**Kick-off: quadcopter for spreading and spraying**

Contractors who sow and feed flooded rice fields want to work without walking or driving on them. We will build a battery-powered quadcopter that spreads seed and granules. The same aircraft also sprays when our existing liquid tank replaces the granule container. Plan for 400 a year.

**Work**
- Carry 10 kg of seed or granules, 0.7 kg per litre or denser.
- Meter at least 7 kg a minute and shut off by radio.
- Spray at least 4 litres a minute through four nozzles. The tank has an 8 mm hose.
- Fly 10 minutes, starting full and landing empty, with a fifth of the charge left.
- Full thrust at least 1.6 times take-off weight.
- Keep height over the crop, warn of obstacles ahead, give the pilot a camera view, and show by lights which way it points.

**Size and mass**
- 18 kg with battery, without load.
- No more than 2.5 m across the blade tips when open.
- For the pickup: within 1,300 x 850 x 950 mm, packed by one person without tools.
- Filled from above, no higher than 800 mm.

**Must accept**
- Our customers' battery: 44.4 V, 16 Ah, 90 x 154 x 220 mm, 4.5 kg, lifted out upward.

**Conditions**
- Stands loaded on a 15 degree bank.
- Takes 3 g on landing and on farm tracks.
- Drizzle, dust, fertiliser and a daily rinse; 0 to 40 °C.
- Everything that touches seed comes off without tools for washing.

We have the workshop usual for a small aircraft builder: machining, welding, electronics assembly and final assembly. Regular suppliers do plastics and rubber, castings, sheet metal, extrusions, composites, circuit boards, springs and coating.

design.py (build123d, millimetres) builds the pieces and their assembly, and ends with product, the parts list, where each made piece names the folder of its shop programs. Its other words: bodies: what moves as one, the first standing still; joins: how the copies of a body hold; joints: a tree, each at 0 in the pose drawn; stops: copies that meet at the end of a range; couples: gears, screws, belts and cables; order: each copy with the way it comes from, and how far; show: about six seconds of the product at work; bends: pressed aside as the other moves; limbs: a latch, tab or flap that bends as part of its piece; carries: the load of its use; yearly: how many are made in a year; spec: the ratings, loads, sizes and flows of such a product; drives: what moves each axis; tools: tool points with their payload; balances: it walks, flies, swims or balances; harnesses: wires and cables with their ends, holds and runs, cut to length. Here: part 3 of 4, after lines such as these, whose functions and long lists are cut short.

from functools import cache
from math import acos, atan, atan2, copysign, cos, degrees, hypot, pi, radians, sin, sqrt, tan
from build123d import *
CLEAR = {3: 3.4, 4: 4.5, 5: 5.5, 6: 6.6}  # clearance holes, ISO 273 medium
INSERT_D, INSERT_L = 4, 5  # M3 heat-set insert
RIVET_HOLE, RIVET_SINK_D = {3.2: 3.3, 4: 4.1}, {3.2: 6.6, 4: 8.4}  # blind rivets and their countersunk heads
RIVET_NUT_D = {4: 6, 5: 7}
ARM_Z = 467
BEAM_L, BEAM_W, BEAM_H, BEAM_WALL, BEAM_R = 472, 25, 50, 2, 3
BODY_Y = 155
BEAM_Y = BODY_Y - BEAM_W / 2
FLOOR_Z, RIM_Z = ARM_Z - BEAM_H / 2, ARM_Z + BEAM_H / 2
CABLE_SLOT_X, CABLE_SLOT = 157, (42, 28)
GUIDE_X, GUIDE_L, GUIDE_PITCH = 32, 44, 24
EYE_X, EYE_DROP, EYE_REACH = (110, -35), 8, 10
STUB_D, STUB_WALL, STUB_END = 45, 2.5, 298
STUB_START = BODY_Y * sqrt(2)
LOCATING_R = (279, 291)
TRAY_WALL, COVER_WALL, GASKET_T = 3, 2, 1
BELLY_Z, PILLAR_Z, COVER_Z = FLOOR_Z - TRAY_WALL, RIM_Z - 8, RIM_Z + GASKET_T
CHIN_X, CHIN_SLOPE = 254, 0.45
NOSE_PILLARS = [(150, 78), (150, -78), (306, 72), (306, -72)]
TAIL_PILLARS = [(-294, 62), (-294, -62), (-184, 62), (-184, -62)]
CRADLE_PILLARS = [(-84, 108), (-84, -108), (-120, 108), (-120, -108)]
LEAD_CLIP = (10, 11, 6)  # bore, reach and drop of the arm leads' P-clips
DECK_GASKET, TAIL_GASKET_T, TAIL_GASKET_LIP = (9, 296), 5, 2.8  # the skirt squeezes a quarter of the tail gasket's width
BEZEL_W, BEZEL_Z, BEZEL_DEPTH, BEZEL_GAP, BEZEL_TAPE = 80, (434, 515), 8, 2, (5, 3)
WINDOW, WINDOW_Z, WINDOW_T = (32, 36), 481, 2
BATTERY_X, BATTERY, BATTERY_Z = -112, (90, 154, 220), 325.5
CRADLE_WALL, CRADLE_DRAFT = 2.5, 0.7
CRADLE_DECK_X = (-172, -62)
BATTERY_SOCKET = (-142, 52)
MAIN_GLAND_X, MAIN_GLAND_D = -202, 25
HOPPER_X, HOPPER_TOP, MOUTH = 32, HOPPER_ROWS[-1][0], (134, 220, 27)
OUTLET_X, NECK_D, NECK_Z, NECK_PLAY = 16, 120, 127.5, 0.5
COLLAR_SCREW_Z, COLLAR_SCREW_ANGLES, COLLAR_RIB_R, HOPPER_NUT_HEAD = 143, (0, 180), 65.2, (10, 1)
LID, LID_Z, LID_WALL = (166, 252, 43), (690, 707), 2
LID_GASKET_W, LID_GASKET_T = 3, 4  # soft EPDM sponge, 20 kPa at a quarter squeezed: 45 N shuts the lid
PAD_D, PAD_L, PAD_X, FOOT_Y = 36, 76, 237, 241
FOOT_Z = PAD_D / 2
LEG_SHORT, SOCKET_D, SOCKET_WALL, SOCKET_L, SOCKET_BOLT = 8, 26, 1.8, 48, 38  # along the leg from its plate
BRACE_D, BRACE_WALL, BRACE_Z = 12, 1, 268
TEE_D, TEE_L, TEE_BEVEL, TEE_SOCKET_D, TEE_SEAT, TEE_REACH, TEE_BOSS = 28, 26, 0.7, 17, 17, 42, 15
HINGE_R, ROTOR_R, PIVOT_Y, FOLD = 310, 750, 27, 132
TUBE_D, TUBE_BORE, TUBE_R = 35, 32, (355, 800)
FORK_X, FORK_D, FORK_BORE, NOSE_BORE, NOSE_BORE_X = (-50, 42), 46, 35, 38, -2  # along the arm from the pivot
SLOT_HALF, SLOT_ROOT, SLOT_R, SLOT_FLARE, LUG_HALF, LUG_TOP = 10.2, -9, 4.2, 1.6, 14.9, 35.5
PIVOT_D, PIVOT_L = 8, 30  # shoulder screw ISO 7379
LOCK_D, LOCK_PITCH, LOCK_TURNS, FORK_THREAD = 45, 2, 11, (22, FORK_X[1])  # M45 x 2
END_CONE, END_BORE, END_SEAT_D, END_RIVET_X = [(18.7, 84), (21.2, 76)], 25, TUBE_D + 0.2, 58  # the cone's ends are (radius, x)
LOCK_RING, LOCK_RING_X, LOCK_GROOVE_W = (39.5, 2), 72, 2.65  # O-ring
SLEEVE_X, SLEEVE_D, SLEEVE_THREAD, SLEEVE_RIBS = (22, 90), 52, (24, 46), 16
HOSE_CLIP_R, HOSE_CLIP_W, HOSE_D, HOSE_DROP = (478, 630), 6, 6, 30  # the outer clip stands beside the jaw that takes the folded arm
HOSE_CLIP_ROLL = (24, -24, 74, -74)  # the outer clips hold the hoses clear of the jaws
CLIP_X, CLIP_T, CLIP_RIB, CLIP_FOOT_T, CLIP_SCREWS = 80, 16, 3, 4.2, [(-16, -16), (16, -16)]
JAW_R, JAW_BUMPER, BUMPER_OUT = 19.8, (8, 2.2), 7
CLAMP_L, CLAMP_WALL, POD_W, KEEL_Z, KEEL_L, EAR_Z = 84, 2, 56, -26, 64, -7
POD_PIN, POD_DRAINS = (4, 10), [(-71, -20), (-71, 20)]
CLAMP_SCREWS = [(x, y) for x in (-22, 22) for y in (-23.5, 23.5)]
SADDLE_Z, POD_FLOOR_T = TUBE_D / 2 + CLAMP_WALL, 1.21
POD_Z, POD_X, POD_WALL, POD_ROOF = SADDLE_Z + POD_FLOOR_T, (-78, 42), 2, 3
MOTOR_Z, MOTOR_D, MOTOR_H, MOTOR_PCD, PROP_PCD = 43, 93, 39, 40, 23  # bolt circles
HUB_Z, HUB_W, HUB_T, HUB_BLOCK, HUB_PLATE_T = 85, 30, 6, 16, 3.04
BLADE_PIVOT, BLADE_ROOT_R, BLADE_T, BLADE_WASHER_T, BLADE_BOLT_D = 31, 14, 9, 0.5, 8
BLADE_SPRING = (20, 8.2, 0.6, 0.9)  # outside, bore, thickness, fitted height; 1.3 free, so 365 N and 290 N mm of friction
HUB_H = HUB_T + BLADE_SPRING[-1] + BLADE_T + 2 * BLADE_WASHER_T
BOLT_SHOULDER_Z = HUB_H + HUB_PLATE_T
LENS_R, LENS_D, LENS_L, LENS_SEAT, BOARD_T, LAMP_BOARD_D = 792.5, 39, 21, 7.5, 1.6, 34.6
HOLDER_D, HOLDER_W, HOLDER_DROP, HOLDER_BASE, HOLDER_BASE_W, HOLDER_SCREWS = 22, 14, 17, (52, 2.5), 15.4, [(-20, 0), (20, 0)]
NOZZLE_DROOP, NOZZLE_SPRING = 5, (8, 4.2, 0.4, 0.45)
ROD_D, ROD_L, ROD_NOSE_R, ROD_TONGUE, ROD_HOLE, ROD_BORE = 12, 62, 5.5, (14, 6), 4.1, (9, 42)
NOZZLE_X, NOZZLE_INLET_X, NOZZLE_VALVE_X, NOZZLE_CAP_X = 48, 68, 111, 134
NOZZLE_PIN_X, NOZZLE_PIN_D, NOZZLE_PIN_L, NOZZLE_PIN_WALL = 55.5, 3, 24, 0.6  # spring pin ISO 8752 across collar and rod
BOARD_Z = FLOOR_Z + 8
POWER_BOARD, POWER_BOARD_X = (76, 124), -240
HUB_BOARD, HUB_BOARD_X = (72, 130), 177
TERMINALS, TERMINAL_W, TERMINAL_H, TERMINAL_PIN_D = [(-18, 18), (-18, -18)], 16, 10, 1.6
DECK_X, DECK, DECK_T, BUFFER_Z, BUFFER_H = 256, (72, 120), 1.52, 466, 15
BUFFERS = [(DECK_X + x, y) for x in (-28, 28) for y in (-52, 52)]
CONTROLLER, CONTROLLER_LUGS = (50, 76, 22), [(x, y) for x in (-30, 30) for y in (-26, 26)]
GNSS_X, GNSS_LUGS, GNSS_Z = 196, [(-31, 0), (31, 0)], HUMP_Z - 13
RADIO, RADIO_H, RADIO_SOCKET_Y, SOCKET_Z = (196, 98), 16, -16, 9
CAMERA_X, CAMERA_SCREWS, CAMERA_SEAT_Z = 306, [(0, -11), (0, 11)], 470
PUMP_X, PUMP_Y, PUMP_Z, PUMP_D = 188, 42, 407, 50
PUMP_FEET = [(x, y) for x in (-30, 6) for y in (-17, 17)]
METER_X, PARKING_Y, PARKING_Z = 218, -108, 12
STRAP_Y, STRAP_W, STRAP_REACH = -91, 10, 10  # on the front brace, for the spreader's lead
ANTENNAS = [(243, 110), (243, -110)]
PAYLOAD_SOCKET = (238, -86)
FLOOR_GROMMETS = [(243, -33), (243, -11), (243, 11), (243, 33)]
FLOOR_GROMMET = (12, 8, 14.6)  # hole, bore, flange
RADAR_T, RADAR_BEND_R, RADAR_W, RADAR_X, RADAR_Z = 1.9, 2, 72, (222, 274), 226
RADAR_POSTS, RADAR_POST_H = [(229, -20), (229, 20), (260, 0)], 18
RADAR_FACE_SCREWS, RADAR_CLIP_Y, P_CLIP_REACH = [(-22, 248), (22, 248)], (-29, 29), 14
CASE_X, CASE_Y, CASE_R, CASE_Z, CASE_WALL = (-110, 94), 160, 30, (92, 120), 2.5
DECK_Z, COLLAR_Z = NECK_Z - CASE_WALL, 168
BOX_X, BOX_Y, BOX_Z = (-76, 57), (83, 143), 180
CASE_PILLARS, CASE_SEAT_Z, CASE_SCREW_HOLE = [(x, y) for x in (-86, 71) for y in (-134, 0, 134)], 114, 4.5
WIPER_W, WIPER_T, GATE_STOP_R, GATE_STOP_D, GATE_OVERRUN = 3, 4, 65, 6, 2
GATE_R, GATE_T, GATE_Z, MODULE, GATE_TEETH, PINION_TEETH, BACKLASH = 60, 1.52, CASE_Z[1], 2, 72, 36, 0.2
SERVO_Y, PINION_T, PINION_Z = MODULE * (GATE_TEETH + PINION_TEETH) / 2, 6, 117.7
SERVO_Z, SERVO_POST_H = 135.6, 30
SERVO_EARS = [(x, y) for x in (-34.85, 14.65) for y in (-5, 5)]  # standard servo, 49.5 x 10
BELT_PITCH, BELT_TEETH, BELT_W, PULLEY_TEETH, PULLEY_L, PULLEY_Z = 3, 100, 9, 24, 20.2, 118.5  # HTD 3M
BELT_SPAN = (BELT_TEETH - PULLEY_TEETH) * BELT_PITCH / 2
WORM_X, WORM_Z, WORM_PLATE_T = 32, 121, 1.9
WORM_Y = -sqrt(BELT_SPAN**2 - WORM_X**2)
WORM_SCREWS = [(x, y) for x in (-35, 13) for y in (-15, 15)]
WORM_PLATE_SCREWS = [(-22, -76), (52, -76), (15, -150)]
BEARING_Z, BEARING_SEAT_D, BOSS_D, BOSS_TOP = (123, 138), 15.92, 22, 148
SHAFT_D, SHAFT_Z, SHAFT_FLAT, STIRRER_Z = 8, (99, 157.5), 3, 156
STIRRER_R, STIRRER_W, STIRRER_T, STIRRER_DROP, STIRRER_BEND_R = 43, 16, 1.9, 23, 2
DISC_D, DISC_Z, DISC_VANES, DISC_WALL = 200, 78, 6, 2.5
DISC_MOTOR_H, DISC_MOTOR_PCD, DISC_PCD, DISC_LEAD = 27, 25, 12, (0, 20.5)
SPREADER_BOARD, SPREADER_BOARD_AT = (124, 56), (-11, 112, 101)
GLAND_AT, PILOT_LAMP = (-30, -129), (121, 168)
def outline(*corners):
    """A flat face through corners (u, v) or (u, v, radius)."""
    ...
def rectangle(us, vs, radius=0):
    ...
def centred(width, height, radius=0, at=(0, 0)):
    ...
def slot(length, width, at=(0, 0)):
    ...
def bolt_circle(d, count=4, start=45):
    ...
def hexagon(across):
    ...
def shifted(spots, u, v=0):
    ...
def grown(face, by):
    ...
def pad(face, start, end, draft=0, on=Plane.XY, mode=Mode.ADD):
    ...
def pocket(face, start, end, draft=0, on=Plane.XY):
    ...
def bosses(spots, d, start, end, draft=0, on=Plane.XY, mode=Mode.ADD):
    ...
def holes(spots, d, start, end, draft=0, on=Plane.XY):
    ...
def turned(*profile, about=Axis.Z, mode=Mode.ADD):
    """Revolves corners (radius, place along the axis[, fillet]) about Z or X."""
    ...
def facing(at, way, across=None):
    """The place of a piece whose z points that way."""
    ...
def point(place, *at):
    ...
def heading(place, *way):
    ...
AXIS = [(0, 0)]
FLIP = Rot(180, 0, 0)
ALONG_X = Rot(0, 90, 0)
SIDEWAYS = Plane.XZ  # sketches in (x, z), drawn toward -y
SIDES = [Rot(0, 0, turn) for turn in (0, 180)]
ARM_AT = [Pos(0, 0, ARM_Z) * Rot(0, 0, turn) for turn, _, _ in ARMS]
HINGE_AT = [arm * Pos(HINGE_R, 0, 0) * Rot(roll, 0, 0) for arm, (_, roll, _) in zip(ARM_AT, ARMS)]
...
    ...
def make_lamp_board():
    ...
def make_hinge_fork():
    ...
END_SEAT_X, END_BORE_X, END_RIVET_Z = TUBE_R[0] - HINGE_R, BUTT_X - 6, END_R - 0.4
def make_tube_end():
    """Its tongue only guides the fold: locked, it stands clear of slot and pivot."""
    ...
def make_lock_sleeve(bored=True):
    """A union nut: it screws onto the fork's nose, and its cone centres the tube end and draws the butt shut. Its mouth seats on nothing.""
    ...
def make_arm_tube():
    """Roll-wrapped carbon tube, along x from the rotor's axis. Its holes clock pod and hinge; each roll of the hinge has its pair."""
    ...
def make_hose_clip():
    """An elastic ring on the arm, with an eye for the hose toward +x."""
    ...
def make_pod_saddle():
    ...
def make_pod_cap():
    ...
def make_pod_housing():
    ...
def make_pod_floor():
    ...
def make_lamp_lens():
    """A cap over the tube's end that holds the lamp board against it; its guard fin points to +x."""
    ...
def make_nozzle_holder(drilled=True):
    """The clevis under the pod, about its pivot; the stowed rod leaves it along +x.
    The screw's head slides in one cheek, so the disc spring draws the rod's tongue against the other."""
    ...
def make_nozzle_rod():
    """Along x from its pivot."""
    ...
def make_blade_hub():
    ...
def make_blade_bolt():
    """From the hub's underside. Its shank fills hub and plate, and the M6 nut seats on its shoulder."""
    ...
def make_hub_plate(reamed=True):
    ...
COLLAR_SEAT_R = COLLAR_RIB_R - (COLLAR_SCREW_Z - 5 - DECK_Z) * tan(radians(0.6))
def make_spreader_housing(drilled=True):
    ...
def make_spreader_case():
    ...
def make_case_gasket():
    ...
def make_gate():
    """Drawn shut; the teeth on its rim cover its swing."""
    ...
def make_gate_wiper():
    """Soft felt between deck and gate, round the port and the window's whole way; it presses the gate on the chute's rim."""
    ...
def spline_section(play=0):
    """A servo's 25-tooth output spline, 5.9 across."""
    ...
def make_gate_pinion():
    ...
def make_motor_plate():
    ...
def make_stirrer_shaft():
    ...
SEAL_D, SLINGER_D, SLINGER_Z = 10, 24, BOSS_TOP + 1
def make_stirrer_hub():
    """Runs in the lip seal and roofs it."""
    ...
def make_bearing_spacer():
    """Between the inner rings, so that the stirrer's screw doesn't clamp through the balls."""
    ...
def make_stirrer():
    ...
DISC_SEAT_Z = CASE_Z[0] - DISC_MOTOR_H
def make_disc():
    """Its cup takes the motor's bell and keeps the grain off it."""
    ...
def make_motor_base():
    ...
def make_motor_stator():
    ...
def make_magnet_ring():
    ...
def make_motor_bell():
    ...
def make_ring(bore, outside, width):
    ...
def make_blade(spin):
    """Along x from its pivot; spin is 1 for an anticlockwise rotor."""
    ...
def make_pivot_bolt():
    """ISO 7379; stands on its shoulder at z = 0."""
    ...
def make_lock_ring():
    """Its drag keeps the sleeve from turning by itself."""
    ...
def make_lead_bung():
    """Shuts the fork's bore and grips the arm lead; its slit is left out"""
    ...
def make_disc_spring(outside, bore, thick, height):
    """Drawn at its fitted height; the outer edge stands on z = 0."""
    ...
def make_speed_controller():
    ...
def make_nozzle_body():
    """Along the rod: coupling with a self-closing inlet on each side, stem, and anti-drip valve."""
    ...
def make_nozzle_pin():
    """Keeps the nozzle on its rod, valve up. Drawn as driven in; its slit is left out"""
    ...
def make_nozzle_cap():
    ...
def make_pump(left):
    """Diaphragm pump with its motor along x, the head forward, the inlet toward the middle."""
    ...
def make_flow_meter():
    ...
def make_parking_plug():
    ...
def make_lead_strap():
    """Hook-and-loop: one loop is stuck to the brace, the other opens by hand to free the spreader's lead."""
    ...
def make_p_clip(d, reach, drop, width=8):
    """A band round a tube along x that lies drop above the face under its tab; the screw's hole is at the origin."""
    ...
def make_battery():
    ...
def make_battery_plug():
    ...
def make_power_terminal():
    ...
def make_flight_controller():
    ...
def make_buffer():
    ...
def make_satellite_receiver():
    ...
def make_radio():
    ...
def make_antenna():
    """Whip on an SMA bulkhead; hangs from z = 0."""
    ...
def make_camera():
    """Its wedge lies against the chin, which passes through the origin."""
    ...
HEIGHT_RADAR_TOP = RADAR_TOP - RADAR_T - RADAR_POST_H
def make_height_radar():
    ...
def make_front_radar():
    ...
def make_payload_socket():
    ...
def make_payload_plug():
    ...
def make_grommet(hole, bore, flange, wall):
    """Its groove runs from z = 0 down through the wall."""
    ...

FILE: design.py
def make_slot_grommet():
    """Lines a cable slot in a beam's wall, which runs from z = 0 down."""
    hole = slot(*CABLE_SLOT)
    with BuildPart() as grommet:
        pad(hole, -BEAM_WALL, 0)
        for start, end in ((0, 1), (-BEAM_WALL, -BEAM_WALL - 1)):
            pad(grown(hole, 2), start, end)
        pocket(grown(hole, -1), 1, -BEAM_WALL - 1)
    return grommet.part


def make_bumper():
    d, height = JAW_BUMPER
    with BuildPart() as bumper:
        turned((0, 0), (d / 2, 0), (d / 2, height, 1.4), (0, height))
    return bumper.part


def make_gland(d, across, height, bore):
    r, dome = d / 2, 0.56 * across
    with BuildPart() as gland:
        turned((0, -8), (r, -8), (r, 5.5), (dome, 5.5), (dome, height - 6), (r, height), (0, height))
        pad(hexagon(across), 0, 3.5)
        holes(AXIS, bore, -8, height)
    return gland.part


def make_pilot_lamp():
    with BuildPart() as lamp:
        turned((0, 0), (2.9, 0), (2.9, 1), (2.5, 1), (2.5, 8.6, 2.4), (0, 8.6))
        pad(centred(3, 0.5), 0, -4)
    return lamp.part


# ---------------------------------------------------------------- bought: spreader drives

def make_servo_case():
    with BuildPart() as case:
        pad(rectangle((-30.3, 10.1), (-10, 10), 1), -26.7, 10)
        pad(centred(54.5, 20, 1.6, (-10.1, 0)), 0, 2.5)
        bosses(AXIS, 13, 10, 11.6)
        holes(SERVO_EARS, CLEAR[3], 0, 2.5)  # with their eyelets
        holes(AXIS, 6, 11.6, 5)
    return case.part


def make_servo_output():
    with BuildPart() as output:
        bosses(AXIS, 5.9, 5, 11.8)
        pad(Rot(0, 0, 180) * spline_section(), 11.8, 15.4)
        holes(AXIS, 3, 15.4, 9)
    return output.part


def make_stirrer_motor():
    with BuildPart() as motor:
        pad(rectangle((-40, 18), (-20, 20), 3), -33, 0)
        bosses(AXIS, 13, 0, 1)
        bosses([(0, -16.5)], 31.5, -40, -92, on=Plane.YZ)
        holes(AXIS, 8.1, 1, -30)
        holes(WORM_SCREWS, 4, 0, -7)
    return motor.part


def make_stirrer_motor_shaft():
    with BuildPart() as shaft:
        bosses(AXIS, SHAFT_D, -30, 15)
        pocket(rectangle((SHAFT_FLAT, SHAFT_D), (-4, 4)), 3, 15)
    return shaft.part


BELT_R = PULLEY_TEETH * BELT_PITCH / (2 * pi)


def make_pulley():
    """The hub's end lies on z = 0; its set screw points along x."""
    with BuildPart() as pulley:
        turned((4, 0), (8, 0), (8, 7.5), (13, 7.5), (13, 8.7), (BELT_R - 0.38, 8.7), (BELT_R - 0.38, 19), (13, 19), (13, PULLEY_L), (4, PULLEY_L))
        holes(bolt_circle(2 * BELT_R - 1.3, PULLEY_TEETH, 0), 2, 8.7, 19)
        holes([(0, 3.75)], 4, 0, 9, on=Plane.YZ)
    return pulley.part


def make_belt():
    """Drawn by its back and land."""
    line = slot(BELT_SPAN + 2 * BELT_R, 2 * BELT_R, (BELT_SPAN / 2, 0))
    return flat_ring(grown(line, 0.8), 1.18, BELT_W)


def make_disc_motor_base():
    with BuildPart() as base:
        turned((5.05, 0), (24.5, 0), (24.5, 4), (10, 4), (10, 7), (25, 7), (25, 21), (10, 21), (10, 22), (5.05, 22))
        holes(bolt_circle(DISC_MOTOR_PCD), 3, 0, 4)
    return base.part


def make_disc_motor_bell():
    h = DISC_MOTOR_H
    with BuildPart() as bell:
        turned((0, 0.5), (5, 0.5), (5, 22.2), (9, 22.2), (9, 24), (25.3, 24), (25.3, 4.5), (28.5, 4.5), (28.5, h - 1, 1), (9, h - 1), (9, h), (2, h), (2, h + 5), (0, h + 5))
        holes(bolt_circle(DISC_PCD), 3, h, h - 4.2)
    return bell.part


# ---------------------------------------------------------------- bought: fasteners

@cache
def make_screw(name):
    """The face under the head lies on z = 0 and the shank points to -z; a countersunk head lies below z = 0."""
    kind, size = name.split()
    d, length = map(float, size.lstrip("M").split("x"))
    r, tip = d / 2, (0.1 * d, 0.8 * d) if kind == "TAPPING" else (0.38 * d, 0.12 * d)
    if kind == "ISO4762":
        head = [(r, 0), (0.75 * d + 0.5, 0), (0.75 * d + 0.5, 0.9 * d), (0.65 * d + 0.5, d)]
    elif kind == "ISO7380":
        rim = min(0.95 * d, 5.25)
        head = [(r, 0), (rim, 0), (rim, 0.1 * d), (0.85 * rim, 0.3 * d), (0.45 * rim, 0.55 * d)]
    elif kind == "ISO10642":
        head = [(r, -0.62 * d), (1.12 * d, 0)]
    else:
        head = [(r, 0), (0.95 * d, 0), (0.95 * d, 0.48 * d), (0.62 * d, 0.83 * d)]
    top = head[-1][1]
    with BuildPart() as screw:
        turned((0, -length), (tip[0], -length), (r, tip[1] - length), *head, (0, top))
        if kind == "TAPPING":
            for arms in ((d, 0.2 * d), (0.2 * d, d)):
                pocket(centred(*arms), top, top - 0.45 * d)
        else:
            pocket(hexagon(0.8 * d if kind == "ISO4762" else 0.63 * d), top, top - (0.55 if kind == "ISO4762" else 0.33) * d)
    return screw.part


def make_nut(d, across, height, collar=0):
    with BuildPart() as nut:
        pad(hexagon(across), 0, height)
        if collar:
            bosses(AXIS, 0.94 * across, height, height + collar, 15)
        holes(AXIS, d, 0, height + collar)
    return nut.part


def make_insert():
    with BuildPart() as insert:
        turned((1.5, 0), (INSERT_D / 2, 0), (INSERT_D / 2, -INSERT_L), (1.5, -INSERT_L))
    return insert.part


def make_rivet(d, grip, sunk=False):
    """A blind rivet as set, with the stump of its mandrel; the outer face lies on z = 0."""
    r = d / 2
    head = [(r, r - RIVET_SINK_D[d] / 2), (RIVET_SINK_D[d] / 2, 0), (0, 0)] if sunk else [(r, 0), (2.1 * r, 0), (2.1 * r, 0.14 * d), (0.6 * r, 0.4 * d), (0, 0.4 * d)]
    with BuildPart() as rivet:
        turned((0, -grip - 1.4 * d), (0.92 * r, -grip - 1.4 * d, 0.25 * d), (1.08 * r, -grip - d), (1.45 * r, -grip - 0.4 * d), (1.3 * r, -grip), (r, -grip), *head)
        holes(AXIS, 0.6 * d, head[-1][1], head[-1][1] - 1)
    return rivet.part


def make_rivet_nut():
    """M4 with a reduced head; the fold of its neck behind the wall is left out"""
    r = RIVET_NUT_D[4] / 2
    with BuildPart() as nut:
        turned((2.35, 0.5), (3.45, 0.5), (3.45, 0), (r, 0), (r, -9.6), (r - 0.4, -10), (2, -10), (2, -5.5), (2.35, -5.5))
    return nut.part


def make_hopper_nut():
    """M5 blind rivet nut with a flat head; the fold of its neck behind the wall is left out"""
    r, (head, height) = RIVET_NUT_D[5] / 2, HOPPER_NUT_HEAD
    with BuildPart() as nut:
        turned((2.85, height), (head / 2, height), (head / 2, 0), (r, 0), (r, -9.6), (r - 0.4, -10), (2.5, -10), (2.5, -4), (2.85, -4))
    return nut.part


def make_hopper_screw():
    with BuildPart() as screw:
        turned((0, -60), (1.9, -60), (2.5, -59.4), (2.5, 0), (5.5, 0), (5.5, 7), (9.5, 7), (9.5, 14, 1), (0, 14))
        bosses(bolt_circle(18, 12), 2, 7, 13)
    return screw.part


def make_wing_screw():
    """M5 x 16, DIN 316."""
    with BuildPart() as screw:
        turned((0, -16), (1.9, -16), (2.5, -15.4), (2.5, 0), (5, 0), (4, 6.5), (0, 6.5))
        for way in (1, -1):
            pad(outline((way * 2, 1), (way * 12.5, 4, 4), (way * 12.5, 13, 4), (way * 6, 13, 2), (way * 2, 6)), -1.2, 1.2, on=SIDEWAYS)
    return screw.part


def make_dowel(d, length):
    with BuildPart() as dowel:
        turned((0, 0), (d / 2 - 0.2, 0), (d / 2, 0.6), (d / 2, length - 0.3), (d / 2 - 0.2, length), (0, length))
    return dowel.part


def make_standoff(height):
    """M3, with its stud below z = 0."""
    with BuildPart() as standoff:
        pad(hexagon(5.5), 0, height)
        bosses(AXIS, 3, 0, -6)
        holes(AXIS, 3, height, height - 8)
    return standoff.part


def make_set_screw():
    with BuildPart() as screw:
        turned((0, 0), (2, 0), (2, -4.5), (1.55, -5), (0, -5))
        pocket(hexagon(2), 0, -2)
    return screw.part


# ---------------------------------------------------------------- assembly

def at(spots, z, turn=Rot(), frame=Pos()):
    return [frame * Pos(x, y, z) * turn for x, y in spots]


def bumper_place(clip, hinge, way):
    """On the half of a jaw's finger that lies parallel to the folded arm."""
    across = Vector(heading(clip.inverse() * hinge, 0, 0, way))
    ridge = JAW + JAW_MOUTH * BUMPER_OUT + Vector(0, across.Y, across.Z).normalized() * JAW_R
    along = across.cross(JAW_MOUTH)
    return clip * facing(ridge + along * copysign(JAW_BUMPER[0] / 2 + 0.1, -along.X * across.X), -across)


LEFT = (1, -1)

BEAM_AT = [Pos(0, left * BEAM_Y, ARM_Z) for left in LEFT]
GUIDE_AT = [Pos(GUIDE_X, 0, ARM_Z) * side * Pos(0, BODY_Y - BEAM_W, 0) for side in SIDES]
EYE_AT = [side * Pos(x, BEAM_Y - EYE_REACH / 2, FLOOR_Z) * Rot(0, 180, 0) for side, left in zip(SIDES, LEFT) for x in (left * EYE_X[0], left * EYE_X[1])]
BUMPER_AT = [bumper_place(clip, hinge, way) for clip, hinge in zip(CLIP_AT, HINGE_AT) for way in (1, -1)]
LEG_BOLT_AT = [place * Pos(0, 0, SOCKET_BOLT) * ALONG_X for place in SOCKET_AT]
TEE_BOLT_AT = [place * turn for place, turn in zip(TEE_AT, [FLIP, Rot()] * 2)]
PIVOT_AT = [place * Pos(0, PIVOT_Y, 0) * turn for place, turn in zip(HINGE_AT, [FLIP, Rot()] * 2)]
STUB_AT = [arm * Pos(STUB_START, 0, 0) * turn for arm, turn in zip(ARM_AT, [Rot(), Rot(), FLIP, FLIP])]
HOSE_CLIP_AT = [[arm * Pos(r, 0, 0) * Rot(turn, 0, 0) * ALONG_X for r, turn in zip(HOSE_CLIP_R, (0, roll))] for arm, roll in zip(ARM_AT, HOSE_CLIP_ROLL)]
RADAR_CLIP_AT = at([(BRACE_X - P_CLIP_REACH, y) for y in RADAR_CLIP_Y], RADAR_TOP, Rot(0, 0, -90))
PARKING_AT = Pos(BRACE_X, PARKING_Y, BRACE_Z)
STRAP_AT = Pos(BRACE_X, STRAP_Y, BRACE_Z)
CAMERA_AT = Pos(CAMERA_X, 0, BELLY_Z + CHIN_SLOPE * (CAMERA_X - CHIN_X))
CONTROLLER_Z = BUFFER_Z + BUFFER_H + DECK_T
TERMINAL_AT = at(shifted(TERMINALS, POWER_BOARD_X), BOARD_Z + BOARD_T)
SLOT_GROMMET_AT = [beam * side * Pos(x, BEAM_W / 2, 0) * Rot(-90, 0, 0) for beam in BEAM_AT for side in SIDES for x in (CABLE_SLOT_X, -CABLE_SLOT_X)]
BUNG_AT = [hinge * Pos(FORK_X[0] + 7, 0, 0) for hinge in HINGE_AT]
NOZZLE_BOLT_AT = [holder * Rot(90, 0, 0) for holder in HOLDER_AT]
HOPPER_NUT_AT = at(HOLD_DOWNS, RIM_Z, FLIP) + [SPREADER * plane.location for plane in collar_planes(NECK_D / 2)]
MAIN_GLAND_AT = TAIL_ROOF.location * Pos(0, 0, -COVER_WALL) * FLIP
BLADE_Z = BLADE_SPRING[-1] + BLADE_WASHER_T
BATTERY_TOP = BATTERY_Z + BATTERY[2]
PULLEY_AT = at([(0, 0), (WORM_X, WORM_Y)], PULLEY_Z, FLIP, SPREADER)
PILOT_LAMP_AT = SPREADER * Pos(BOX_X[0] + CASE_WALL + 2.8, *PILOT_LAMP) * Rot(0, -90, 0)
DISC_MOTOR_AT = SPREADER * Pos(0, 0, CASE_Z[0]) * FLIP
SPREADER_BOARD_PLACE = SPREADER * Pos(*SPREADER_BOARD_AT)

if __name__ == "__main__":
    left_stub, right_stub, guide, arm_clip, tail_gasket = make_left_stub(), make_right_stub(), make_hopper_guide(), make_arm_clip(), make_tail_gasket()
    leg, foot_pad, leg_socket, leg_plate, brace = make_leg(), make_foot_pad(), make_leg_socket(), make_leg_plate(), make_brace()
    left_tee_half, right_tee_half, bumper = make_left_tee_half(), make_right_tee_half(), make_bumper()
    fork, tube_end, sleeve, arm_tube, hose_clip = make_hinge_fork(), make_tube_end(), make_lock_sleeve(), make_arm_tube(), make_hose_clip()
    saddle, pod_cap, pod_floor, pod_housing, speed_controller = make_pod_saddle(), make_pod_cap(), make_pod_floor(), make_pod_housing(), make_speed_controller()
    motor_base, stator, magnet_ring, bell, motor_bearing = make_motor_base(), make_motor_stator(), make_magnet_ring(), make_motor_bell(), make_ring(12.04, 24, 6)
    hub, hub_plate, blade_bolt, blade_washer = make_blade_hub(), make_hub_plate(), make_blade_bolt(), make_ring(8.2, 22, BLADE_WASHER_T)
    anticlockwise, clockwise, lens, lamp_board = make_blade(1), make_blade(-1), make_lamp_lens(), make_lamp_board()
    holder, rod, nozzle, nozzle_cap, nozzle_pin = make_nozzle_holder(), make_nozzle_rod(), make_nozzle_body(), make_nozzle_cap(), make_nozzle_pin()
    hose_eye, radar_clip = make_p_clip(HOSE_D, EYE_REACH, EYE_DROP), make_p_clip(BRACE_D, P_CLIP_REACH, BRACE_Z - RADAR_TOP)
    lead_clip = make_p_clip(*LEAD_CLIP)
    insert, buffer, terminal, antenna, floor_grommet = make_insert(), make_buffer(), make_power_terminal(), make_antenna(), make_grommet(*FLOOR_GROMMET, TRAY_WALL)
    m3_nut, m4_nut, m6_nut, antenna_nut = make_nut(3, 5.5, 2.4, 1.6), make_nut(4, 7, 3.2, 1.8), make_nut(6, 10, 5.2, 1.8), make_nut(6.35, 9, 2)
    radar_post, servo_post, pulley, set_screw = make_standoff(RADAR_POST_H), make_standoff(SERVO_POST_H), make_pulley(), make_set_screw()
    cross_web, rivet_nut, slot_grommet, wiper = make_cross_web(), make_rivet_nut(), make_slot_grommet(), make_gate_wiper()
    hopper_nut, hopper_screw, wing_screw = make_hopper_nut(), make_hopper_screw(), make_wing_screw()
    pivot_bolt, lock_ring, bung, pod_pin = make_pivot_bolt(), make_lock_ring(), make_lead_bung(), make_dowel(*POD_PIN)
    end_rivet, m6_washer, terminal_washer = make_rivet(3.2, END_RIVET_Z - TUBE_BORE / 2 + 0.15, sunk=True), make_ring(6.4, 12, 1.6), make_ring(6.1, 11.8, 1.6)
    blade_spring, nozzle_spring = make_disc_spring(*BLADE_SPRING), make_disc_spring(*NOZZLE_SPRING)
    guide_rivet, eye_rivet = make_rivet(4, BEAM_WALL - guide_section()[1][0], sunk=True), make_rivet(3.2, BEAM_WALL + 2)
    outer_ring, inner_ring = make_ring(11, 16, 5), make_ring(SHAFT_D, 10.6, 5)
    assembly = Compound(children=[
        BEAM_AT[0] * make_left_beam(),  # Left beam-1
        BEAM_AT[1] * make_right_beam(),  # Right beam-1
        *[STUB_AT[k] * left_stub for k in (1, 2)],  # Left stub
        *[STUB_AT[k] * right_stub for k in (0, 3)],  # Right stub
        *[place * cross_web for place in WEB_AT],  # Cross web
        *[place * slot_grommet for place in SLOT_GROMMET_AT],  # Slot grommet
        *[place * guide for place in GUIDE_AT],  # Hopper guide
        *[place * Pos(x - GUIDE_X, guide_section()[1][0], 0) * Rot(90, 0, 0) * guide_rivet for place in GUIDE_AT for x, _ in GUIDE_RIVETS],  # Guide rivet
        *[place * Pos(x, 0, z) * Rot(-90, 0, 0) * rivet_nut for place in CLIP_AT for x, z in CLIP_SCREWS],  # Rivet nut
        *[place * arm_clip for place in CLIP_AT],  # Arm clip
        *[place * Pos(x, CLIP_FOOT_T, z) * Rot(-90, 0, 0) * make_screw("ISO7380 M4x14") for place in CLIP_AT for x, z in CLIP_SCREWS],  # Clip screw
        *[place * bumper for place in BUMPER_AT],  # Jaw bumper
        *[place * hose_eye for place in EYE_AT],  # Hose eye
        *[place * Pos(0, 0, 2) * eye_rivet for place in EYE_AT],  # Eye rivet
        Pos() * make_nose_tray(),  # Nose tray-1
        Pos() * make_tail_tray(),  # Tail tray-1
        *[place * make_screw("ISO7380 M5x12") for beam in BEAM_AT for place in at(FRAME_SCREWS, BEAM_WALL - BEAM_H / 2, frame=beam)],  # Frame screw
        *[place * insert for place in at(NOSE_PILLARS, COVER_Z) + at(HUB_BOARD_SCREWS, BOARD_Z) + at(BUFFERS, BUFFER_Z)],  # Nose insert
        *[place * insert for place in at(TAIL_PILLARS, COVER_Z) + at(POWER_BOARD_SCREWS, BOARD_Z) + at(CRADLE_PILLARS, RIM_Z)],  # Tail insert
        *[place * lead_clip for place in LEAD_CLIP_AT],  # Lead clip
        *[place * hose_eye for place in TRUNK_CLIP_AT],  # Trunk clip
        *[place * Pos(0, 0, 2) * make_screw("TAPPING 2.9x9.5") for place in LEAD_CLIP_AT + TRUNK_CLIP_AT],  # Lead clip screw
        Pos(0, 0, RIM_Z) * make_nose_gasket(),  # Nose gasket-1
        *[Pos(0, 0, RIM_Z + lift) * turn * tail_gasket for lift, turn in ((0, Rot()), (TAIL_GASKET_T, FLIP))],  # Tail gasket
        Pos(CRADLE_DECK_X[0] + DECK_GASKET[0] / 2, 0, RIM_Z + CRADLE_WALL) * make_deck_gasket(),  # Deck gasket-1
        Pos() * make_nose_cover(),  # Nose cover-1
        Pos() * make_tail_cover(),  # Tail cover-1
        *[place * make_screw("ISO4762 M3x8") for place in at(NOSE_PILLARS + TAIL_PILLARS, COVER_Z + COVER_WALL)],  # Cover screw
        TAIL_LAMP_AT * make_tail_bezel(),  # Tail bezel-1
        TAIL_LAMP_AT * make_bezel_seal(),  # Bezel seal-1
        TAIL_LAMP_AT * Pos(0, 0, BEZEL_DEPTH - WINDOW_T) * make_tail_window(),  # Tail window-1
        *[place * make_screw("ISO7380 M3x16") for place in at(BEZEL_HOLES, BEZEL_DEPTH, frame=TAIL_LAMP_AT)],  # Bezel screw
        *[place * m3_nut for place in at(BEZEL_HOLES, -TRAY_WALL, FLIP, TAIL_LAMP_AT)],  # Bezel nut
        Pos(BATTERY_X, 0, 0) * make_battery_cradle(),  # Battery cradle-1
        *[place * make_screw("ISO7380 M3x8") for place in at(CRADLE_PILLARS, RIM_Z + CRADLE_WALL)],  # Cradle screw
        Pos(BATTERY_X, 0, BATTERY_Z) * make_battery(),  # Battery-1
        Pos(*BATTERY_SOCKET, BATTERY_TOP) * make_battery_plug(),  # Battery plug-1
        MAIN_GLAND_AT * make_gland(MAIN_GLAND_D, 29, 27, 15),  # Main gland-1
        TAIL_ROOF.location * make_nut(MAIN_GLAND_D, 32, 5),  # Main gland nut-1
        Pos(POWER_BOARD_X, 0, BOARD_Z) * make_power_board(),  # Power board-1
        *[place * terminal for place in TERMINAL_AT],  # Power terminal
        *[place * Pos(0, 0, TERMINAL_H) * terminal_washer for place in TERMINAL_AT],  # Terminal washer
        *[place * Pos(0, 0, TERMINAL_H + 1.6) * make_screw("ISO7380 M6x10") for place in TERMINAL_AT],  # Terminal screw
        Pos(HUB_BOARD_X, 0, BOARD_Z) * make_hub_board(),  # Hub board-1
        *[place * make_screw("ISO7380 M3x6") for place in at(HUB_BOARD_SCREWS + POWER_BOARD_SCREWS, BOARD_Z + BOARD_T)],  # Board screw
        *[place * buffer for place in at(BUFFERS, BUFFER_Z)],  # Damper
        Pos(DECK_X, 0, BUFFER_Z + BUFFER_H) * make_controller_deck(),  # Controller deck-1
        *[place * make_screw("ISO7380 M3x6") for place in at(BUFFERS, CONTROLLER_Z)],  # Deck screw
        Pos(DECK_X, 0, CONTROLLER_Z) * make_flight_controller(),  # Flight controller-1
        *[place * make_screw("ISO7380 M3x10") for place in at(shifted(CONTROLLER_LUGS, DECK_X), CONTROLLER_Z + 3)],  # Controller screw
        *[place * m3_nut for place in at(shifted(CONTROLLER_LUGS, DECK_X), CONTROLLER_Z - DECK_T, FLIP)],  # Controller nut
        Pos(GNSS_X, 0, GNSS_Z) * make_satellite_receiver(),  # Satellite receiver-1
        *[place * make_screw("TAPPING 2.9x9.5") for place in at(shifted(GNSS_LUGS, GNSS_X), GNSS_Z - 2, FLIP)],  # Receiver screw
        Pos(*RADIO, FLOOR_Z) * make_radio(),  # Radio-1
        *[place * antenna for place in at(ANTENNAS, BELLY_Z)],  # Antenna
        *[place * antenna_nut for place in at(ANTENNAS, FLOOR_Z)],  # Antenna nut
        CAMERA_AT * make_camera(),  # Camera-1
        *[place * make_screw("ISO7380 M3x12") for place in at(shifted(CAMERA_SCREWS, CAMERA_X), CAMERA_SEAT_Z)],  # Camera screw
        Pos(*PAYLOAD_SOCKET, BELLY_Z) * FLIP * make_payload_socket(),  # Payload socket-1
        Pos(*PAYLOAD_SOCKET, FLOOR_Z) * make_nut(16, 19, 3),  # Socket nut-1
        Pos(*PAYLOAD_SOCKET, BELLY_Z - 4) * FLIP * make_payload_plug(),  # Payload plug-1
        *[place * floor_grommet for place in at(FLOOR_GROMMETS, FLOOR_Z)],  # Floor grommet
        Pos(PUMP_X, PUMP_Y, PUMP_Z) * make_pump(1),  # Left pump-1
        Pos(PUMP_X, -PUMP_Y, PUMP_Z) * make_pump(-1),  # Right pump-1
        *[place * make_screw("ISO7380 M4x8") for place in at(PUMP_SCREWS, FLOOR_Z)],  # Pump screw
        Pos(METER_X, 0, PUMP_Z) * make_flow_meter(),  # Flow meter-1
        PARKING_AT * make_parking_plug(),  # Parking plug-1
        STRAP_AT * make_lead_strap(),  # Lead strap-1
        *[side * leg for side in SIDES],  # Leg
        *[side * Pos(x, FOOT_Y, FOOT_Z) * foot_pad for side in SIDES for x in (PAD_X, -PAD_X)],  # Foot pad
        *[place * leg_socket for place in SOCKET_AT],  # Leg socket
        *[side * Pos(strut(end)[0]) * leg_plate for side in SIDES for end in (1, -1)],  # Leg plate
        *[place * Pos(0, 0, SOCKET_D / 2) * make_screw("ISO7380 M4x35") for place in LEG_BOLT_AT],  # Socket bolt
        *[place * FLIP * Pos(0, 0, SOCKET_D / 2) * m4_nut for place in LEG_BOLT_AT],  # Socket bolt nut
        *[place * left_tee_half for place in TEE_AT],  # Left tee half
        *[place * right_tee_half for place in TEE_AT],  # Right tee half
        *[place * Pos(0, 0, TEE_BOSS) * make_screw("ISO7380 M4x35") for place in TEE_BOLT_AT],  # Tee bolt
        *[place * FLIP * Pos(0, 0, TEE_BOSS) * m4_nut for place in TEE_BOLT_AT],  # Tee nut
        *[Pos(x, BRACE_L / 2, BRACE_Z) * Rot(90, 0, 0) * brace for x in (BRACE_X, -BRACE_X)],  # Brace
        Pos() * make_radar_bracket(),  # Radar bracket-1
        *[place * radar_clip for place in RADAR_CLIP_AT],  # Radar clip
        *[place * Pos(0, 0, 2) * make_screw("ISO7380 M3x10") for place in RADAR_CLIP_AT],  # Radar clip screw
        *[place * Pos(0, 0, -RADAR_T) * FLIP * m3_nut for place in RADAR_CLIP_AT],  # Radar clip nut
        Pos() * make_height_radar(),  # Height radar-1
        *[place * radar_post for place in at(RADAR_POSTS, HEIGHT_RADAR_TOP)],  # Radar post
        *[place * make_screw("ISO7380 M3x8") for place in at(RADAR_POSTS, RADAR_TOP)],  # Post screw
        Pos(RADAR_X[1], 0, 0) * make_front_radar(),  # Front radar-1
        *[Pos(RADAR_X[1] - RADAR_T, y, z) * Rot(0, -90, 0) * make_screw("ISO7380 M3x8") for y, z in RADAR_FACE_SCREWS],  # Radar screw
        *[place * fork for place in HINGE_AT],  # Hinge fork
        *[place * Pos(r - HINGE_R, STUB_D / 2, 0) * Rot(-90, 0, 0) * make_screw("ISO7380 M3x5") for place in HINGE_AT for r in LOCATING_R],  # Locating screw
        *[place * bung for place in BUNG_AT],  # Lead bung
        *[place * Pos(0, 0, LUG_HALF - PIVOT_L) * pivot_bolt for place in PIVOT_AT],  # Pivot bolt
        *[place * Pos(0, 0, LUG_HALF - PIVOT_L) * FLIP * m6_nut for place in PIVOT_AT],  # Pivot nut
        *[place * tube_end for place in HINGE_AT],  # Tube end
        *[place * turn * Pos(END_RIVET_X, 0, END_RIVET_Z) * end_rivet for place in HINGE_AT for turn in (Rot(), FLIP)],  # Tube rivet
        *[place * Pos(LOCK_RING_X, 0, 0) * ALONG_X * lock_ring for place in HINGE_AT],  # Lock ring
        *[place * sleeve for place in HINGE_AT],  # Lock sleeve
        *[pod * arm_tube for pod in POD_AT],  # Arm tube
        *[place * hose_clip for places in HOSE_CLIP_AT for place in places],  # Hose clip
        *[pod * saddle for pod in POD_AT],  # Pod saddle
        *[pod * pod_cap for pod in POD_AT],  # Pod cap
        *[pod * Pos(0, 0, KEEL_Z + 0.3) * pod_pin for pod in POD_AT],  # Pod pin
        *[pod * Pos(0, 0, SADDLE_Z) * pod_floor for pod in POD_AT],  # Pod floor
        *[pod * pod_housing for pod in POD_AT],  # Pod housing
        *[place * make_screw("ISO4762 M4x35") for pod in POD_AT for place in at(CLAMP_SCREWS, EAR_Z, FLIP, pod)],  # Clamp screw
        *[pod * Pos(0, 0, POD_Z) * speed_controller for pod in POD_AT],  # Speed controller
        *[pod * Pos(0, 0, MOTOR_Z) * motor_base for pod in POD_AT],  # Motor base
        *[pod * Pos(0, 0, MOTOR_Z) * stator for pod in POD_AT],  # Motor stator
        *[pod * Pos(0, 0, MOTOR_Z + z) * motor_bearing for pod in POD_AT for z in (1, 27)],  # Motor bearing
        *[rotor * Pos(0, 0, MOTOR_Z) * bell for rotor in ROTOR_AT],  # Motor bell
        *[rotor * Pos(0, 0, MOTOR_Z) * magnet_ring for rotor in ROTOR_AT],  # Magnet ring
        *[place * make_screw("ISO7380 M4x8") for pod in POD_AT for place in at(bolt_circle(MOTOR_PCD), MOTOR_Z - POD_ROOF, FLIP, pod)],  # Motor screw
        *[rotor * Pos(0, 0, HUB_Z) * hub for rotor in ROTOR_AT],  # Blade hub
        *[rotor * Pos(0, 0, HUB_Z + HUB_H) * hub_plate for rotor in ROTOR_AT],  # Hub plate
        *[place * make_screw("ISO4762 M3x25") for rotor in ROTOR_AT for place in at(bolt_circle(PROP_PCD), HUB_Z + HUB_H + HUB_PLATE_T, frame=rotor)],  # Hub screw
        *[place * Pos(0, 0, -HUB_T) * Rot(0, 0, 30) * blade_bolt for places in BLADE_AT for place in places],  # Blade bolt
        *[place * Pos(0, 0, BOLT_SHOULDER_Z - HUB_T) * m6_washer for places in BLADE_AT for place in places],  # Blade nut washer
        *[place * Pos(0, 0, BOLT_SHOULDER_Z - HUB_T + 1.6) * m6_nut for places in BLADE_AT for place in places],  # Blade nut
        *[place * Pos(0, 0, BLADE_SPRING[-1]) * FLIP * blade_spring for places in BLADE_AT for place in places],  # Blade spring
        *[place * Pos(0, 0, z) * blade_washer for places in BLADE_AT for place in places for z in (BLADE_SPRING[-1], BLADE_Z + BLADE_T)],  # Blade washer
        *[place * Pos(0, 0, BLADE_Z) * anticlockwise for places in BLADE_AT[0::2] for place in places],  # Anticlockwise blade
        *[place * Pos(0, 0, BLADE_Z) * clockwise for places in BLADE_AT[1::2] for place in places],  # Clockwise blade
        *[place * lamp_board for place in LAMP_BOARD_AT],  # Lamp board
        *[place * lens for place in LENS_AT[:2]],  # Red lens
        *[place * lens for place in LENS_AT[2:]],  # Green lens
        *[place * holder for place in HOLDER_AT],  # Nozzle holder
        *[place * make_screw("ISO7380 M4x10") for pod in POD_AT for place in at(HOLDER_SCREWS, KEEL_Z - HOLDER_BASE[1], FLIP, pod)],  # Holder screw
        *[place * Pos(0, 0, ROD_TONGUE[1] / 2) * make_screw("ISO4762 M4x20") for place in NOZZLE_BOLT_AT],  # Nozzle bolt
        *[place * FLIP * Pos(0, 0, HOLDER_W / 2) * nozzle_spring for place in NOZZLE_BOLT_AT],  # Nozzle spring
        *[place * FLIP * Pos(0, 0, HOLDER_W / 2 + NOZZLE_SPRING[-1]) * m4_nut for place in NOZZLE_BOLT_AT],  # Nozzle nut
        *[place * rod for place in NOZZLE_AT],  # Nozzle rod
        *[place * nozzle for place in NOZZLE_AT],  # Nozzle body
        *[place * Pos(NOZZLE_CAP_X, 0, 0) * nozzle_cap for place in NOZZLE_AT],  # Nozzle cap
        *[place * Pos(NOZZLE_PIN_X, 0, 0) * Rot(90, 0, 0) * nozzle_pin for place in NOZZLE_AT],  # Nozzle pin
        Pos() * make_hopper(),  # Hopper-1
        *[place * hopper_nut for place in HOPPER_NUT_AT],  # Hopper nut
        *[place * hopper_screw for place in at(HOLD_DOWNS, FLOOR_Z, FLIP)],  # Hopper screw
        Pos(HOPPER_X, 0, 0) * make_lid(),  # Lid-1
        Pos(HOPPER_X, 0, LID_Z[1] - LID_WALL - LID_GASKET_T) * make_lid_gasket(),  # Lid gasket-1
        SPREADER * make_spreader_housing(),  # Spreader housing-1
        *[SPREADER * plane.location * wing_screw for plane in collar_planes(COLLAR_SEAT_R)],  # Collar screw
        SPREADER * make_spreader_case(),  # Spreader case-1
        SPREADER * Pos(0, 0, CASE_Z[1]) * make_case_gasket(),  # Case gasket-1
        *[place * make_screw("TAPPING 3.5x13") for place in at(CASE_PILLARS, CASE_SEAT_Z - CASE_WALL, FLIP, SPREADER)],  # Case screw
        *[SPREADER * Pos(0, 0, z) * outer_ring for z in BEARING_Z],  # Bearing outer ring
        *[SPREADER * Pos(0, 0, z) * inner_ring for z in BEARING_Z],  # Bearing inner ring
        SPREADER * Pos(0, 0, BOSS_TOP - 4.5) * make_ring(SEAL_D, 16, 4),  # Lip seal-1
        SPREADER * make_stirrer_shaft(),  # Stirrer shaft-1
        SPREADER * make_bearing_spacer(),  # Bearing spacer-1
        SPREADER * make_stirrer_hub(),  # Stirrer hub-1
        SPREADER * Pos(0, 0, STIRRER_Z) * make_stirrer(),  # Stirrer-1
        SPREADER * Pos(0, 0, STIRRER_Z + STIRRER_T) * make_ring(4.3, 12, 1),  # Stirrer washer-1
        SPREADER * Pos(0, 0, STIRRER_Z + STIRRER_T + 1) * make_screw("ISO7380 M4x8"),  # Stirrer screw-1
        *[place * pulley for place in PULLEY_AT],  # Pulley
        *[place * Pos(SHAFT_FLAT + 5, 0, 3.75) * ALONG_X * set_screw for place in PULLEY_AT],  # Set screw
        SPREADER * Pos(0, 0, PULLEY_Z - PULLEY_L + 1.85) * BELT_TURN * make_belt(),  # Belt-1
        SPREADER * WORM_AT * make_stirrer_motor(),  # Stirrer motor-1
        SPREADER * WORM_AT * make_stirrer_motor_shaft(),  # Stirrer motor shaft-1
        SPREADER * Pos(0, 0, WORM_Z - WORM_PLATE_T) * make_motor_plate(),  # Motor plate-1
        *[place * make_screw("ISO7380 M4x8") for place in at(WORM_SCREWS, WORM_PLATE_T, frame=SPREADER * WORM_AT)],  # Gearbox screw
        *[place * make_screw("TAPPING 3.5x9.5") for place in at(WORM_PLATE_SCREWS, WORM_Z - WORM_PLATE_T, FLIP, SPREADER)],  # Plate screw
        SPREADER * Pos(0, 0, GATE_Z) * make_gate(),  # Gate-1
        *[SPREADER * side * Pos(0, 0, DECK_Z - WIPER_T) * wiper for side in SIDES],  # Gate wiper
        SPREADER * Pos(0, SERVO_Y, PINION_Z) * make_gate_pinion(),  # Gate pinion-1
        SPREADER * Pos(0, SERVO_Y, PINION_Z) * FLIP * make_screw("ISO7380 M3x8"),  # Pinion screw-1
        SPREADER * SERVO_AT * make_servo_case(),  # Servo case-1

        SPREADER * SERVO_AT * make_servo_output(),  # Servo output-1
        *[place * insert for place in at(SERVO_POSTS, SERVO_Z + SERVO_POST_H, FLIP, SPREADER)],  # Servo insert
        *[place * servo_post for place in at(SERVO_POSTS, SERVO_Z + SERVO_POST_H, FLIP, SPREADER)],  # Servo post
        *[place * make_screw("ISO7380 M3x8") for place in at(SERVO_POSTS, SERVO_Z - 2.5, FLIP, SPREADER)],  # Servo screw
        SPREADER_BOARD_PLACE * make_spreader_board(),  # Spreader board-1
        *[place * make_screw("TAPPING 2.9x6.5") for place in at(board_holes(SPREADER_BOARD), BOARD_T, frame=SPREADER_BOARD_PLACE)],  # Spreader board screw
        SPREADER * Pos(*GLAND_AT, BOX_Z) * make_gland(12, 15, 22, 5.4),  # Gland-1
        SPREADER * Pos(*GLAND_AT, BOX_Z - CASE_WALL) * FLIP * make_nut(12, 15, 3),  # Gland nut-1
        PILOT_LAMP_AT * make_pilot_lamp(),  # Pilot lamp-1
        DISC_MOTOR_AT * make_disc_motor_base(),  # Disc motor base-1
        DISC_MOTOR_AT * make_disc_motor_bell(),  # Disc motor bell-1
        *[place * make_screw("ISO7380 M3x6") for place in at(bolt_circle(DISC_MOTOR_PCD), CASE_Z[0] + CASE_WALL, frame=SPREADER)],  # Disc motor screw
        SPREADER * make_disc(),  # Disc-1
        *[place * make_screw("ISO7380 M3x6") for place in at(bolt_circle(DISC_PCD), DISC_SEAT_Z - DISC_WALL, FLIP, SPREADER)],  # Disc screw
    ])


# ---------------------------------------------------------------- product

UP, DOWN, FORE, AFT = [0, 0, 1], [0, 0, -1], [1, 0, 0], [-1, 0, 0]
NYLON, ALLOY, HARD_ALLOY, SHEET_ALLOY = "PA6-GF30", "aluminium 6061-T6", "aluminium 7075-T6", "aluminium 5052-H32"
EXTRUSION, STAINLESS, FREE_STAINLESS = "aluminium 6063-T6", "stainless steel 304", "stainless steel 303"
BLACK, BLACK_COAT, ORANGE = "#1b1b1d plastic", "#1b1b1d paint", "#d97b12 plastic"
ROTOR_MOTOR = "brushless outrunner motor 8120, 100 KV, 12S to 14S, 60 V 60 A, with two 6901 bearings"
STIRRER_MOTOR = "worm gear motor 24 V 60 rpm, 1 N m, 58 x 40, shaft 8 mm, with leads"
SERVO = "sealed digital servo 6 V, standard case, 25-tooth spline, 180 deg, 2 N m"
DISC_MOTOR = "sealed brushless outrunner motor 5014, 70 KV, 24 V 2 A"
NOZZLE = "pressure nozzle with anti-drip valve, two self-closing push-in inlets 6 mm, cross-drilled mounting collar 12 mm"
CORNERS = ["front right", "front left", "rear left", "rear right"]


def made(name, material, finish, **more):
    return {name: {"folder": name.lower().replace(" ", "_"), "material": material, "finish": finish, **more}}


def bought(name, sold_as, material, finish, grams, **more):
    return {name: {"bought": sold_as, "material": material, "finish": finish, "grams": grams, **more}}


def standard(sold_as, *names, finish="stainless steel"):
    return {name: {"bought": sold_as, "finish": finish} for name in names}


def tapped(d, spots, start, end, male=False, pitch=None, on=Plane.XY):
    return [{"male": male, "d": d, "pitch": pitch or {3: 0.5, 4: 0.7, 5: 0.8, 6: 1}[d],
             "from": point(on.location, *spot, start), "to": point(on.location, *spot, end)} for spot in spots]


def standoff_threads(height):
    return tapped(3, AXIS, 0, -6, True) + tapped(3, AXIS, height, height - 8)


PIECES = {
    **made("Left beam", ALLOY, BLACK_COAT), **made("Right beam", ALLOY, BLACK_COAT),
    **made("Left stub", ALLOY, BLACK_COAT), **made("Right stub", ALLOY, BLACK_COAT),
    **made("Cross web", ALLOY, BLACK_COAT), **made("Deck gasket", "foam", "black foam"), **made("Bearing spacer", FREE_STAINLESS, "stainless steel"),
    **made("Hopper guide", "acetal (POM)", BLACK), **made("Arm clip", NYLON, BLACK),
    **made("Nose tray", NYLON, BLACK), **made("Tail tray", NYLON, BLACK), **made("Battery cradle", NYLON, BLACK),
    **made("Nose cover", "ASA", ORANGE), **made("Tail cover", "ASA", ORANGE),
    **made("Tail bezel", "ASA", "#2a2d33 plastic"), **made("Tail window", "acrylic", "clear"),
    **made("Nose gasket", "foam", "black foam"), **made("Tail gasket", "foam", "black foam"),
    **made("Lid gasket", "foam", "black foam"), **made("Case gasket", "foam", "black foam"),
    **made("Power board", "FR4", "green"), **made("Hub board", "FR4", "green"),
    **made("Spreader board", "FR4", "green"), **made("Lamp board", "FR4", "white"),
    **made("Controller deck", SHEET_ALLOY, "aluminium"), **made("Radar bracket", SHEET_ALLOY, "black anodised"),
    **made("Leg", ALLOY, BLACK_COAT), **made("Foot pad", "rubber EPDM", "black rubber"),
    **made("Leg socket", ALLOY, BLACK_COAT), **made("Leg plate", ALLOY, BLACK_COAT),
    **made("Brace", ALLOY, "black anodised"), **made("Left tee half", NYLON, BLACK), **made("Right tee half", NYLON, BLACK),
    **made("Hinge fork", ALLOY, "black anodised", threads=tapped(LOCK_D, AXIS, *FORK_THREAD, True, LOCK_PITCH, Plane.YZ)),
    **made("Tube end", HARD_ALLOY, "black anodised"), **made("Hose clip", "TPU", "black rubber"), **made("Gate wiper", "felt", "grey felt"),
    **made("Lock sleeve", NYLON, BLACK, threads=tapped(LOCK_D, AXIS, *SLEEVE_THREAD, False, LOCK_PITCH, Plane.YZ)),
    **made("Pod saddle", EXTRUSION, "aluminium"), **made("Pod cap", EXTRUSION, "aluminium"),
    **made("Pod housing", ALLOY, "grey anodised"), **made("Pod floor", SHEET_ALLOY, "grey anodised"),
    **made("Blade hub", ALLOY, "aluminium"), **made("Hub plate", ALLOY, "aluminium"), **made("Blade bolt", FREE_STAINLESS, "stainless steel"),
    **made("Red lens", "PC", "#f0404a plastic", folder="lamp_lens"), **made("Green lens", "PC", "#3fd878 plastic", folder="lamp_lens"),
    **made("Nozzle holder", NYLON, BLACK), **made("Nozzle rod", ALLOY, "black anodised"),
    **made("Hopper", "HDPE", "#c9c9c6 plastic"), **made("Lid", "PA6", "#262628 plastic"),
    **made("Spreader housing", NYLON, BLACK), **made("Spreader case", NYLON, BLACK), **made("Disc", NYLON, BLACK),
    **made("Gate", STAINLESS, "stainless steel"), **made("Gate pinion", "acetal (POM)", "white plastic"),
    **made("Stirrer", STAINLESS, "stainless steel"), **made("Motor plate", SHEET_ALLOY, "aluminium"),
    **made("Stirrer shaft", FREE_STAINLESS, "stainless steel"), **made("Stirrer hub", FREE_STAINLESS, "stainless steel"),
    **bought("Arm tube", "roll-wrapped carbon tube 35 x 32 x 445, slotted and drilled, edges sealed", "carbon fibre", "#202022 plastic", 108),
    **bought("Motor base", ROTOR_MOTOR, "aluminium", "grey anodised", 125, threads=tapped(4, bolt_circle(MOTOR_PCD), 0, 6)),
    **bought("Motor stator", ROTOR_MOTOR, "copper on silicon steel", "copper", 290),
    **bought("Motor bearing", ROTOR_MOTOR, "stainless steel", "steel", 11),
    **bought("Magnet ring", ROTOR_MOTOR, "steel and magnets", "black paint", 130),
    **bought("Motor bell", ROTOR_MOTOR, "aluminium", "aluminium", 85, threads=tapped(3, bolt_circle(PROP_PCD), HUB_Z - MOTOR_Z, HUB_Z - MOTOR_Z - 6.5)),
    **bought("Speed controller", "potted field-oriented speed controller, 12S to 18S, 80 V 80 A, PWM and CAN, with 12 V lamp output", "aluminium", "black plastic", 85),
    **bought("Anticlockwise blade", "folding propeller blade 30 x 11, anticlockwise", "carbon-filled nylon", "#252527 plastic", 82),
    **bought("Clockwise blade", "folding propeller blade 30 x 11, clockwise", "carbon-filled nylon", "#252527 plastic", 82),
    **bought("Pivot bolt", "shoulder screw 8 x 30, M6, ISO 7379, 12.9", "alloy steel 12.9", "black zinc steel", 19, threads=tapped(6, AXIS, -2.6, -11, True)),
    **bought("Blade spring", "disc spring 20 x 8.2 x 0.6, 1.3 high, stainless, 365 N", "stainless spring steel 301", "stainless steel", 1.2, flexible=True),
    **bought("Nozzle spring", "disc spring DIN 2093 A, 8 x 4.2 x 0.4, stainless, 210 N", "stainless spring steel 301", "stainless steel", 0.11, flexible=True),
    **bought("Tube rivet", "blind rivet 3.2 x 10, countersunk, stainless, grip 4.5 to 6.5", "stainless steel", "stainless steel", 0.7, set=True),
    **bought("Hopper nut", "blind rivet nut M5, flat head, sheet 0.5-3, stainless", "stainless steel", "stainless steel", 1.8, threads=tapped(5, AXIS, -4, -10)),
    **bought("Hopper screw", "knurled knob screw M5 x 60 with locking patch, head 20", "stainless steel and PA6", BLACK, 11, threads=tapped(5, AXIS, -60, -38, True)),
    **bought("Collar screw", "wing screw M5 x 16 with locking patch, DIN 316, stainless", "stainless steel", "stainless steel", 8, threads=tapped(5, AXIS, -16, 0, True)),
    **bought("Terminal washer", "spring lock washer M6, DIN 127 B, 6.1 x 11.8 x 1.6", "spring steel", "zinc steel", 0.9),
    **bought("Guide rivet", "blind rivet 4 x 12, countersunk, aluminium, grip 6.5 to 8.5", "aluminium AlMg3.5", "aluminium", 0.9, set=True),
    **bought("Eye rivet", "blind rivet 3.2 x 8, dome, aluminium, grip 3.5 to 5", "aluminium AlMg3.5", "black anodised", 0.4, set=True),
    **bought("Rivet nut", "blind rivet nut M4, reduced head, sheet 0.5-3, steel", "zinc steel", "zinc steel", 1.1, threads=tapped(4, AXIS, -5.5, -10)),
    **bought("Blade washer", "PTFE-faced stainless thrust washer 8.2 x 22 x 0.5", "PTFE on stainless steel", "grey plastic", 0.9),
    **bought("Nozzle body", NOZZLE, "acetal", BLACK, 32), **bought("Nozzle cap", NOZZLE, "acetal", "#0f5a38 plastic", 8),
    **bought("Nozzle pin", "slotted spring pin ISO 8752, 3 x 24, stainless", "stainless spring steel 301", "stainless steel", 0.8),
    **bought("Left pump", "brushless diaphragm pump 12S to 14S, 60 V 40 W, 2.5 l/min, left-hand twin outlet", "PP", BLACK, 260, threads=tapped(4, PUMP_FEET, BELLY_Z - PUMP_Z, BELLY_Z - PUMP_Z - 7)),
    **bought("Right pump", "brushless diaphragm pump 12S to 14S, 60 V 40 W, 2.5 l/min, right-hand twin outlet", "PP", BLACK, 260, threads=tapped(4, PUMP_FEET, BELLY_Z - PUMP_Z, BELLY_Z - PUMP_Z - 7)),
    **bought("Flow meter", "turbine flow meter 12 V, 5 l/min, with two push-in outlets", "acetal", BLACK, 35),
    **bought("Parking plug", "hose blanking plug 8 on a tube clip 12", "acetal", BLACK, 2),
    **bought("Lead strap", "self-adhesive hook-and-loop cable strap with slit, 10 wide", "PA6", BLACK, 0.6, flexible=True),
    **bought("Hose eye", "nylon P-clip 6, stand-off", "PA6", BLACK, 0.5), **bought("Radar clip", "stainless P-clip 12", "stainless steel", "black paint", 4),
    **bought("Trunk clip", "nylon P-clip 6, stand-off", "PA6", BLACK, 0.5), **bought("Lead clip", "nylon P-clip 10", "PA6", BLACK, 0.6),
    **bought("Battery", "lithium polymer pack 12S 44.4 V 16 Ah, with management board on CAN, protection and thermistor", "PC", "#30302f plastic", 4500),
    **bought("Battery plug", "anti-spark battery plug 180 A, 300 A for a minute, with two signal contacts", "PA6", BLACK, 42),
    **bought("Power terminal", "solder terminal block M6, 25 pins, 250 A", "brass", "tin", 19, threads=tapped(6, AXIS, TERMINAL_H, 1)),
    **bought("Flight controller", "flight controller 12 V 5 W, with inertial unit, compass and barometer", "aluminium", "grey anodised", 120),
    **bought("Damper", "silicone damper mount 12 x 15, M3 stud and tapped hole", "silicone", "blue rubber", 3,
             threads=tapped(3, AXIS, 0, -6, True) + tapped(3, AXIS, BUFFER_H, BUFFER_H - 6)),
    **bought("Satellite receiver", "satellite receiver 5 V with antenna", "ABS", "white plastic", 40),
    **bought("Radio", "2.4 GHz control and video radio 12 V", "aluminium", "black anodised", 40),
    **bought("Antenna", "2.4 GHz whip antenna on an SMA bulkhead", "TPU and brass", BLACK, 14, threads=tapped(6.35, AXIS, 0, 10, True, 0.706)),
    **bought("Antenna nut", "SMA panel nut 1/4-36", "brass", "gold", 0.6, threads=tapped(6.35, AXIS, 0, 2, pitch=0.706)),
    **bought("Camera", "sealed pilot's camera 12 V", "ABS", BLACK, 35, threads=tapped(3, CAMERA_SCREWS, 0, -8)),
    **bought("Height radar", "24 GHz height radar 12 V, CAN", "ABS", BLACK, 70, threads=tapped(3, RADAR_POSTS, HEIGHT_RADAR_TOP, HEIGHT_RADAR_TOP - 7)),
    **bought("Front radar", "24 GHz obstacle radar 12 V, CAN", "ABS", BLACK, 90, threads=tapped(3, RADAR_FACE_SCREWS, 0, 7, on=Plane.YZ)),
    **bought("Radar post", "hexagon standoff M3 x 18, male and female", "stainless steel", "black paint", 3.4, threads=standoff_threads(RADAR_POST_H)),
    **bought("Servo post", "hexagon standoff M3 x 30, male and female", "brass", "nickel", 6, threads=standoff_threads(SERVO_POST_H)),
    **bought("Payload socket", "panel socket M12 A with leads, 4 poles, 250 V 4 A", "brass", "nickel", 21,
             threads=tapped(16, AXIS, -15, 0, True, 1.5) + tapped(12, AXIS, -5, 4, pitch=1)),
    **bought("Socket nut", "panel nut M16 x 1.5", "brass", "nickel", 2.8, threads=tapped(16, AXIS, 0, 3, pitch=1.5)),
    **bought("Payload plug", "cable plug M12 A, 4 pins, 4 A", "PA6", BLACK, 16, threads=tapped(12, AXIS, -8, 0, True, 1)),
    **bought("Main gland", "nylon cable gland M25 x 1.5, for 11 to 17", "PA6", BLACK, 15, threads=tapped(MAIN_GLAND_D, AXIS, -8, 0, True, 1.5)),
    **bought("Main gland nut", "gland lock nut M25 x 1.5", "PA6", BLACK, 2.3, threads=tapped(MAIN_GLAND_D, AXIS, 0, 5, pitch=1.5)),
    **bought("Slot grommet", "oval EPDM edge grommet 42 x 28 x 2", "rubber EPDM", "black rubber", 1.1, flexible=True),
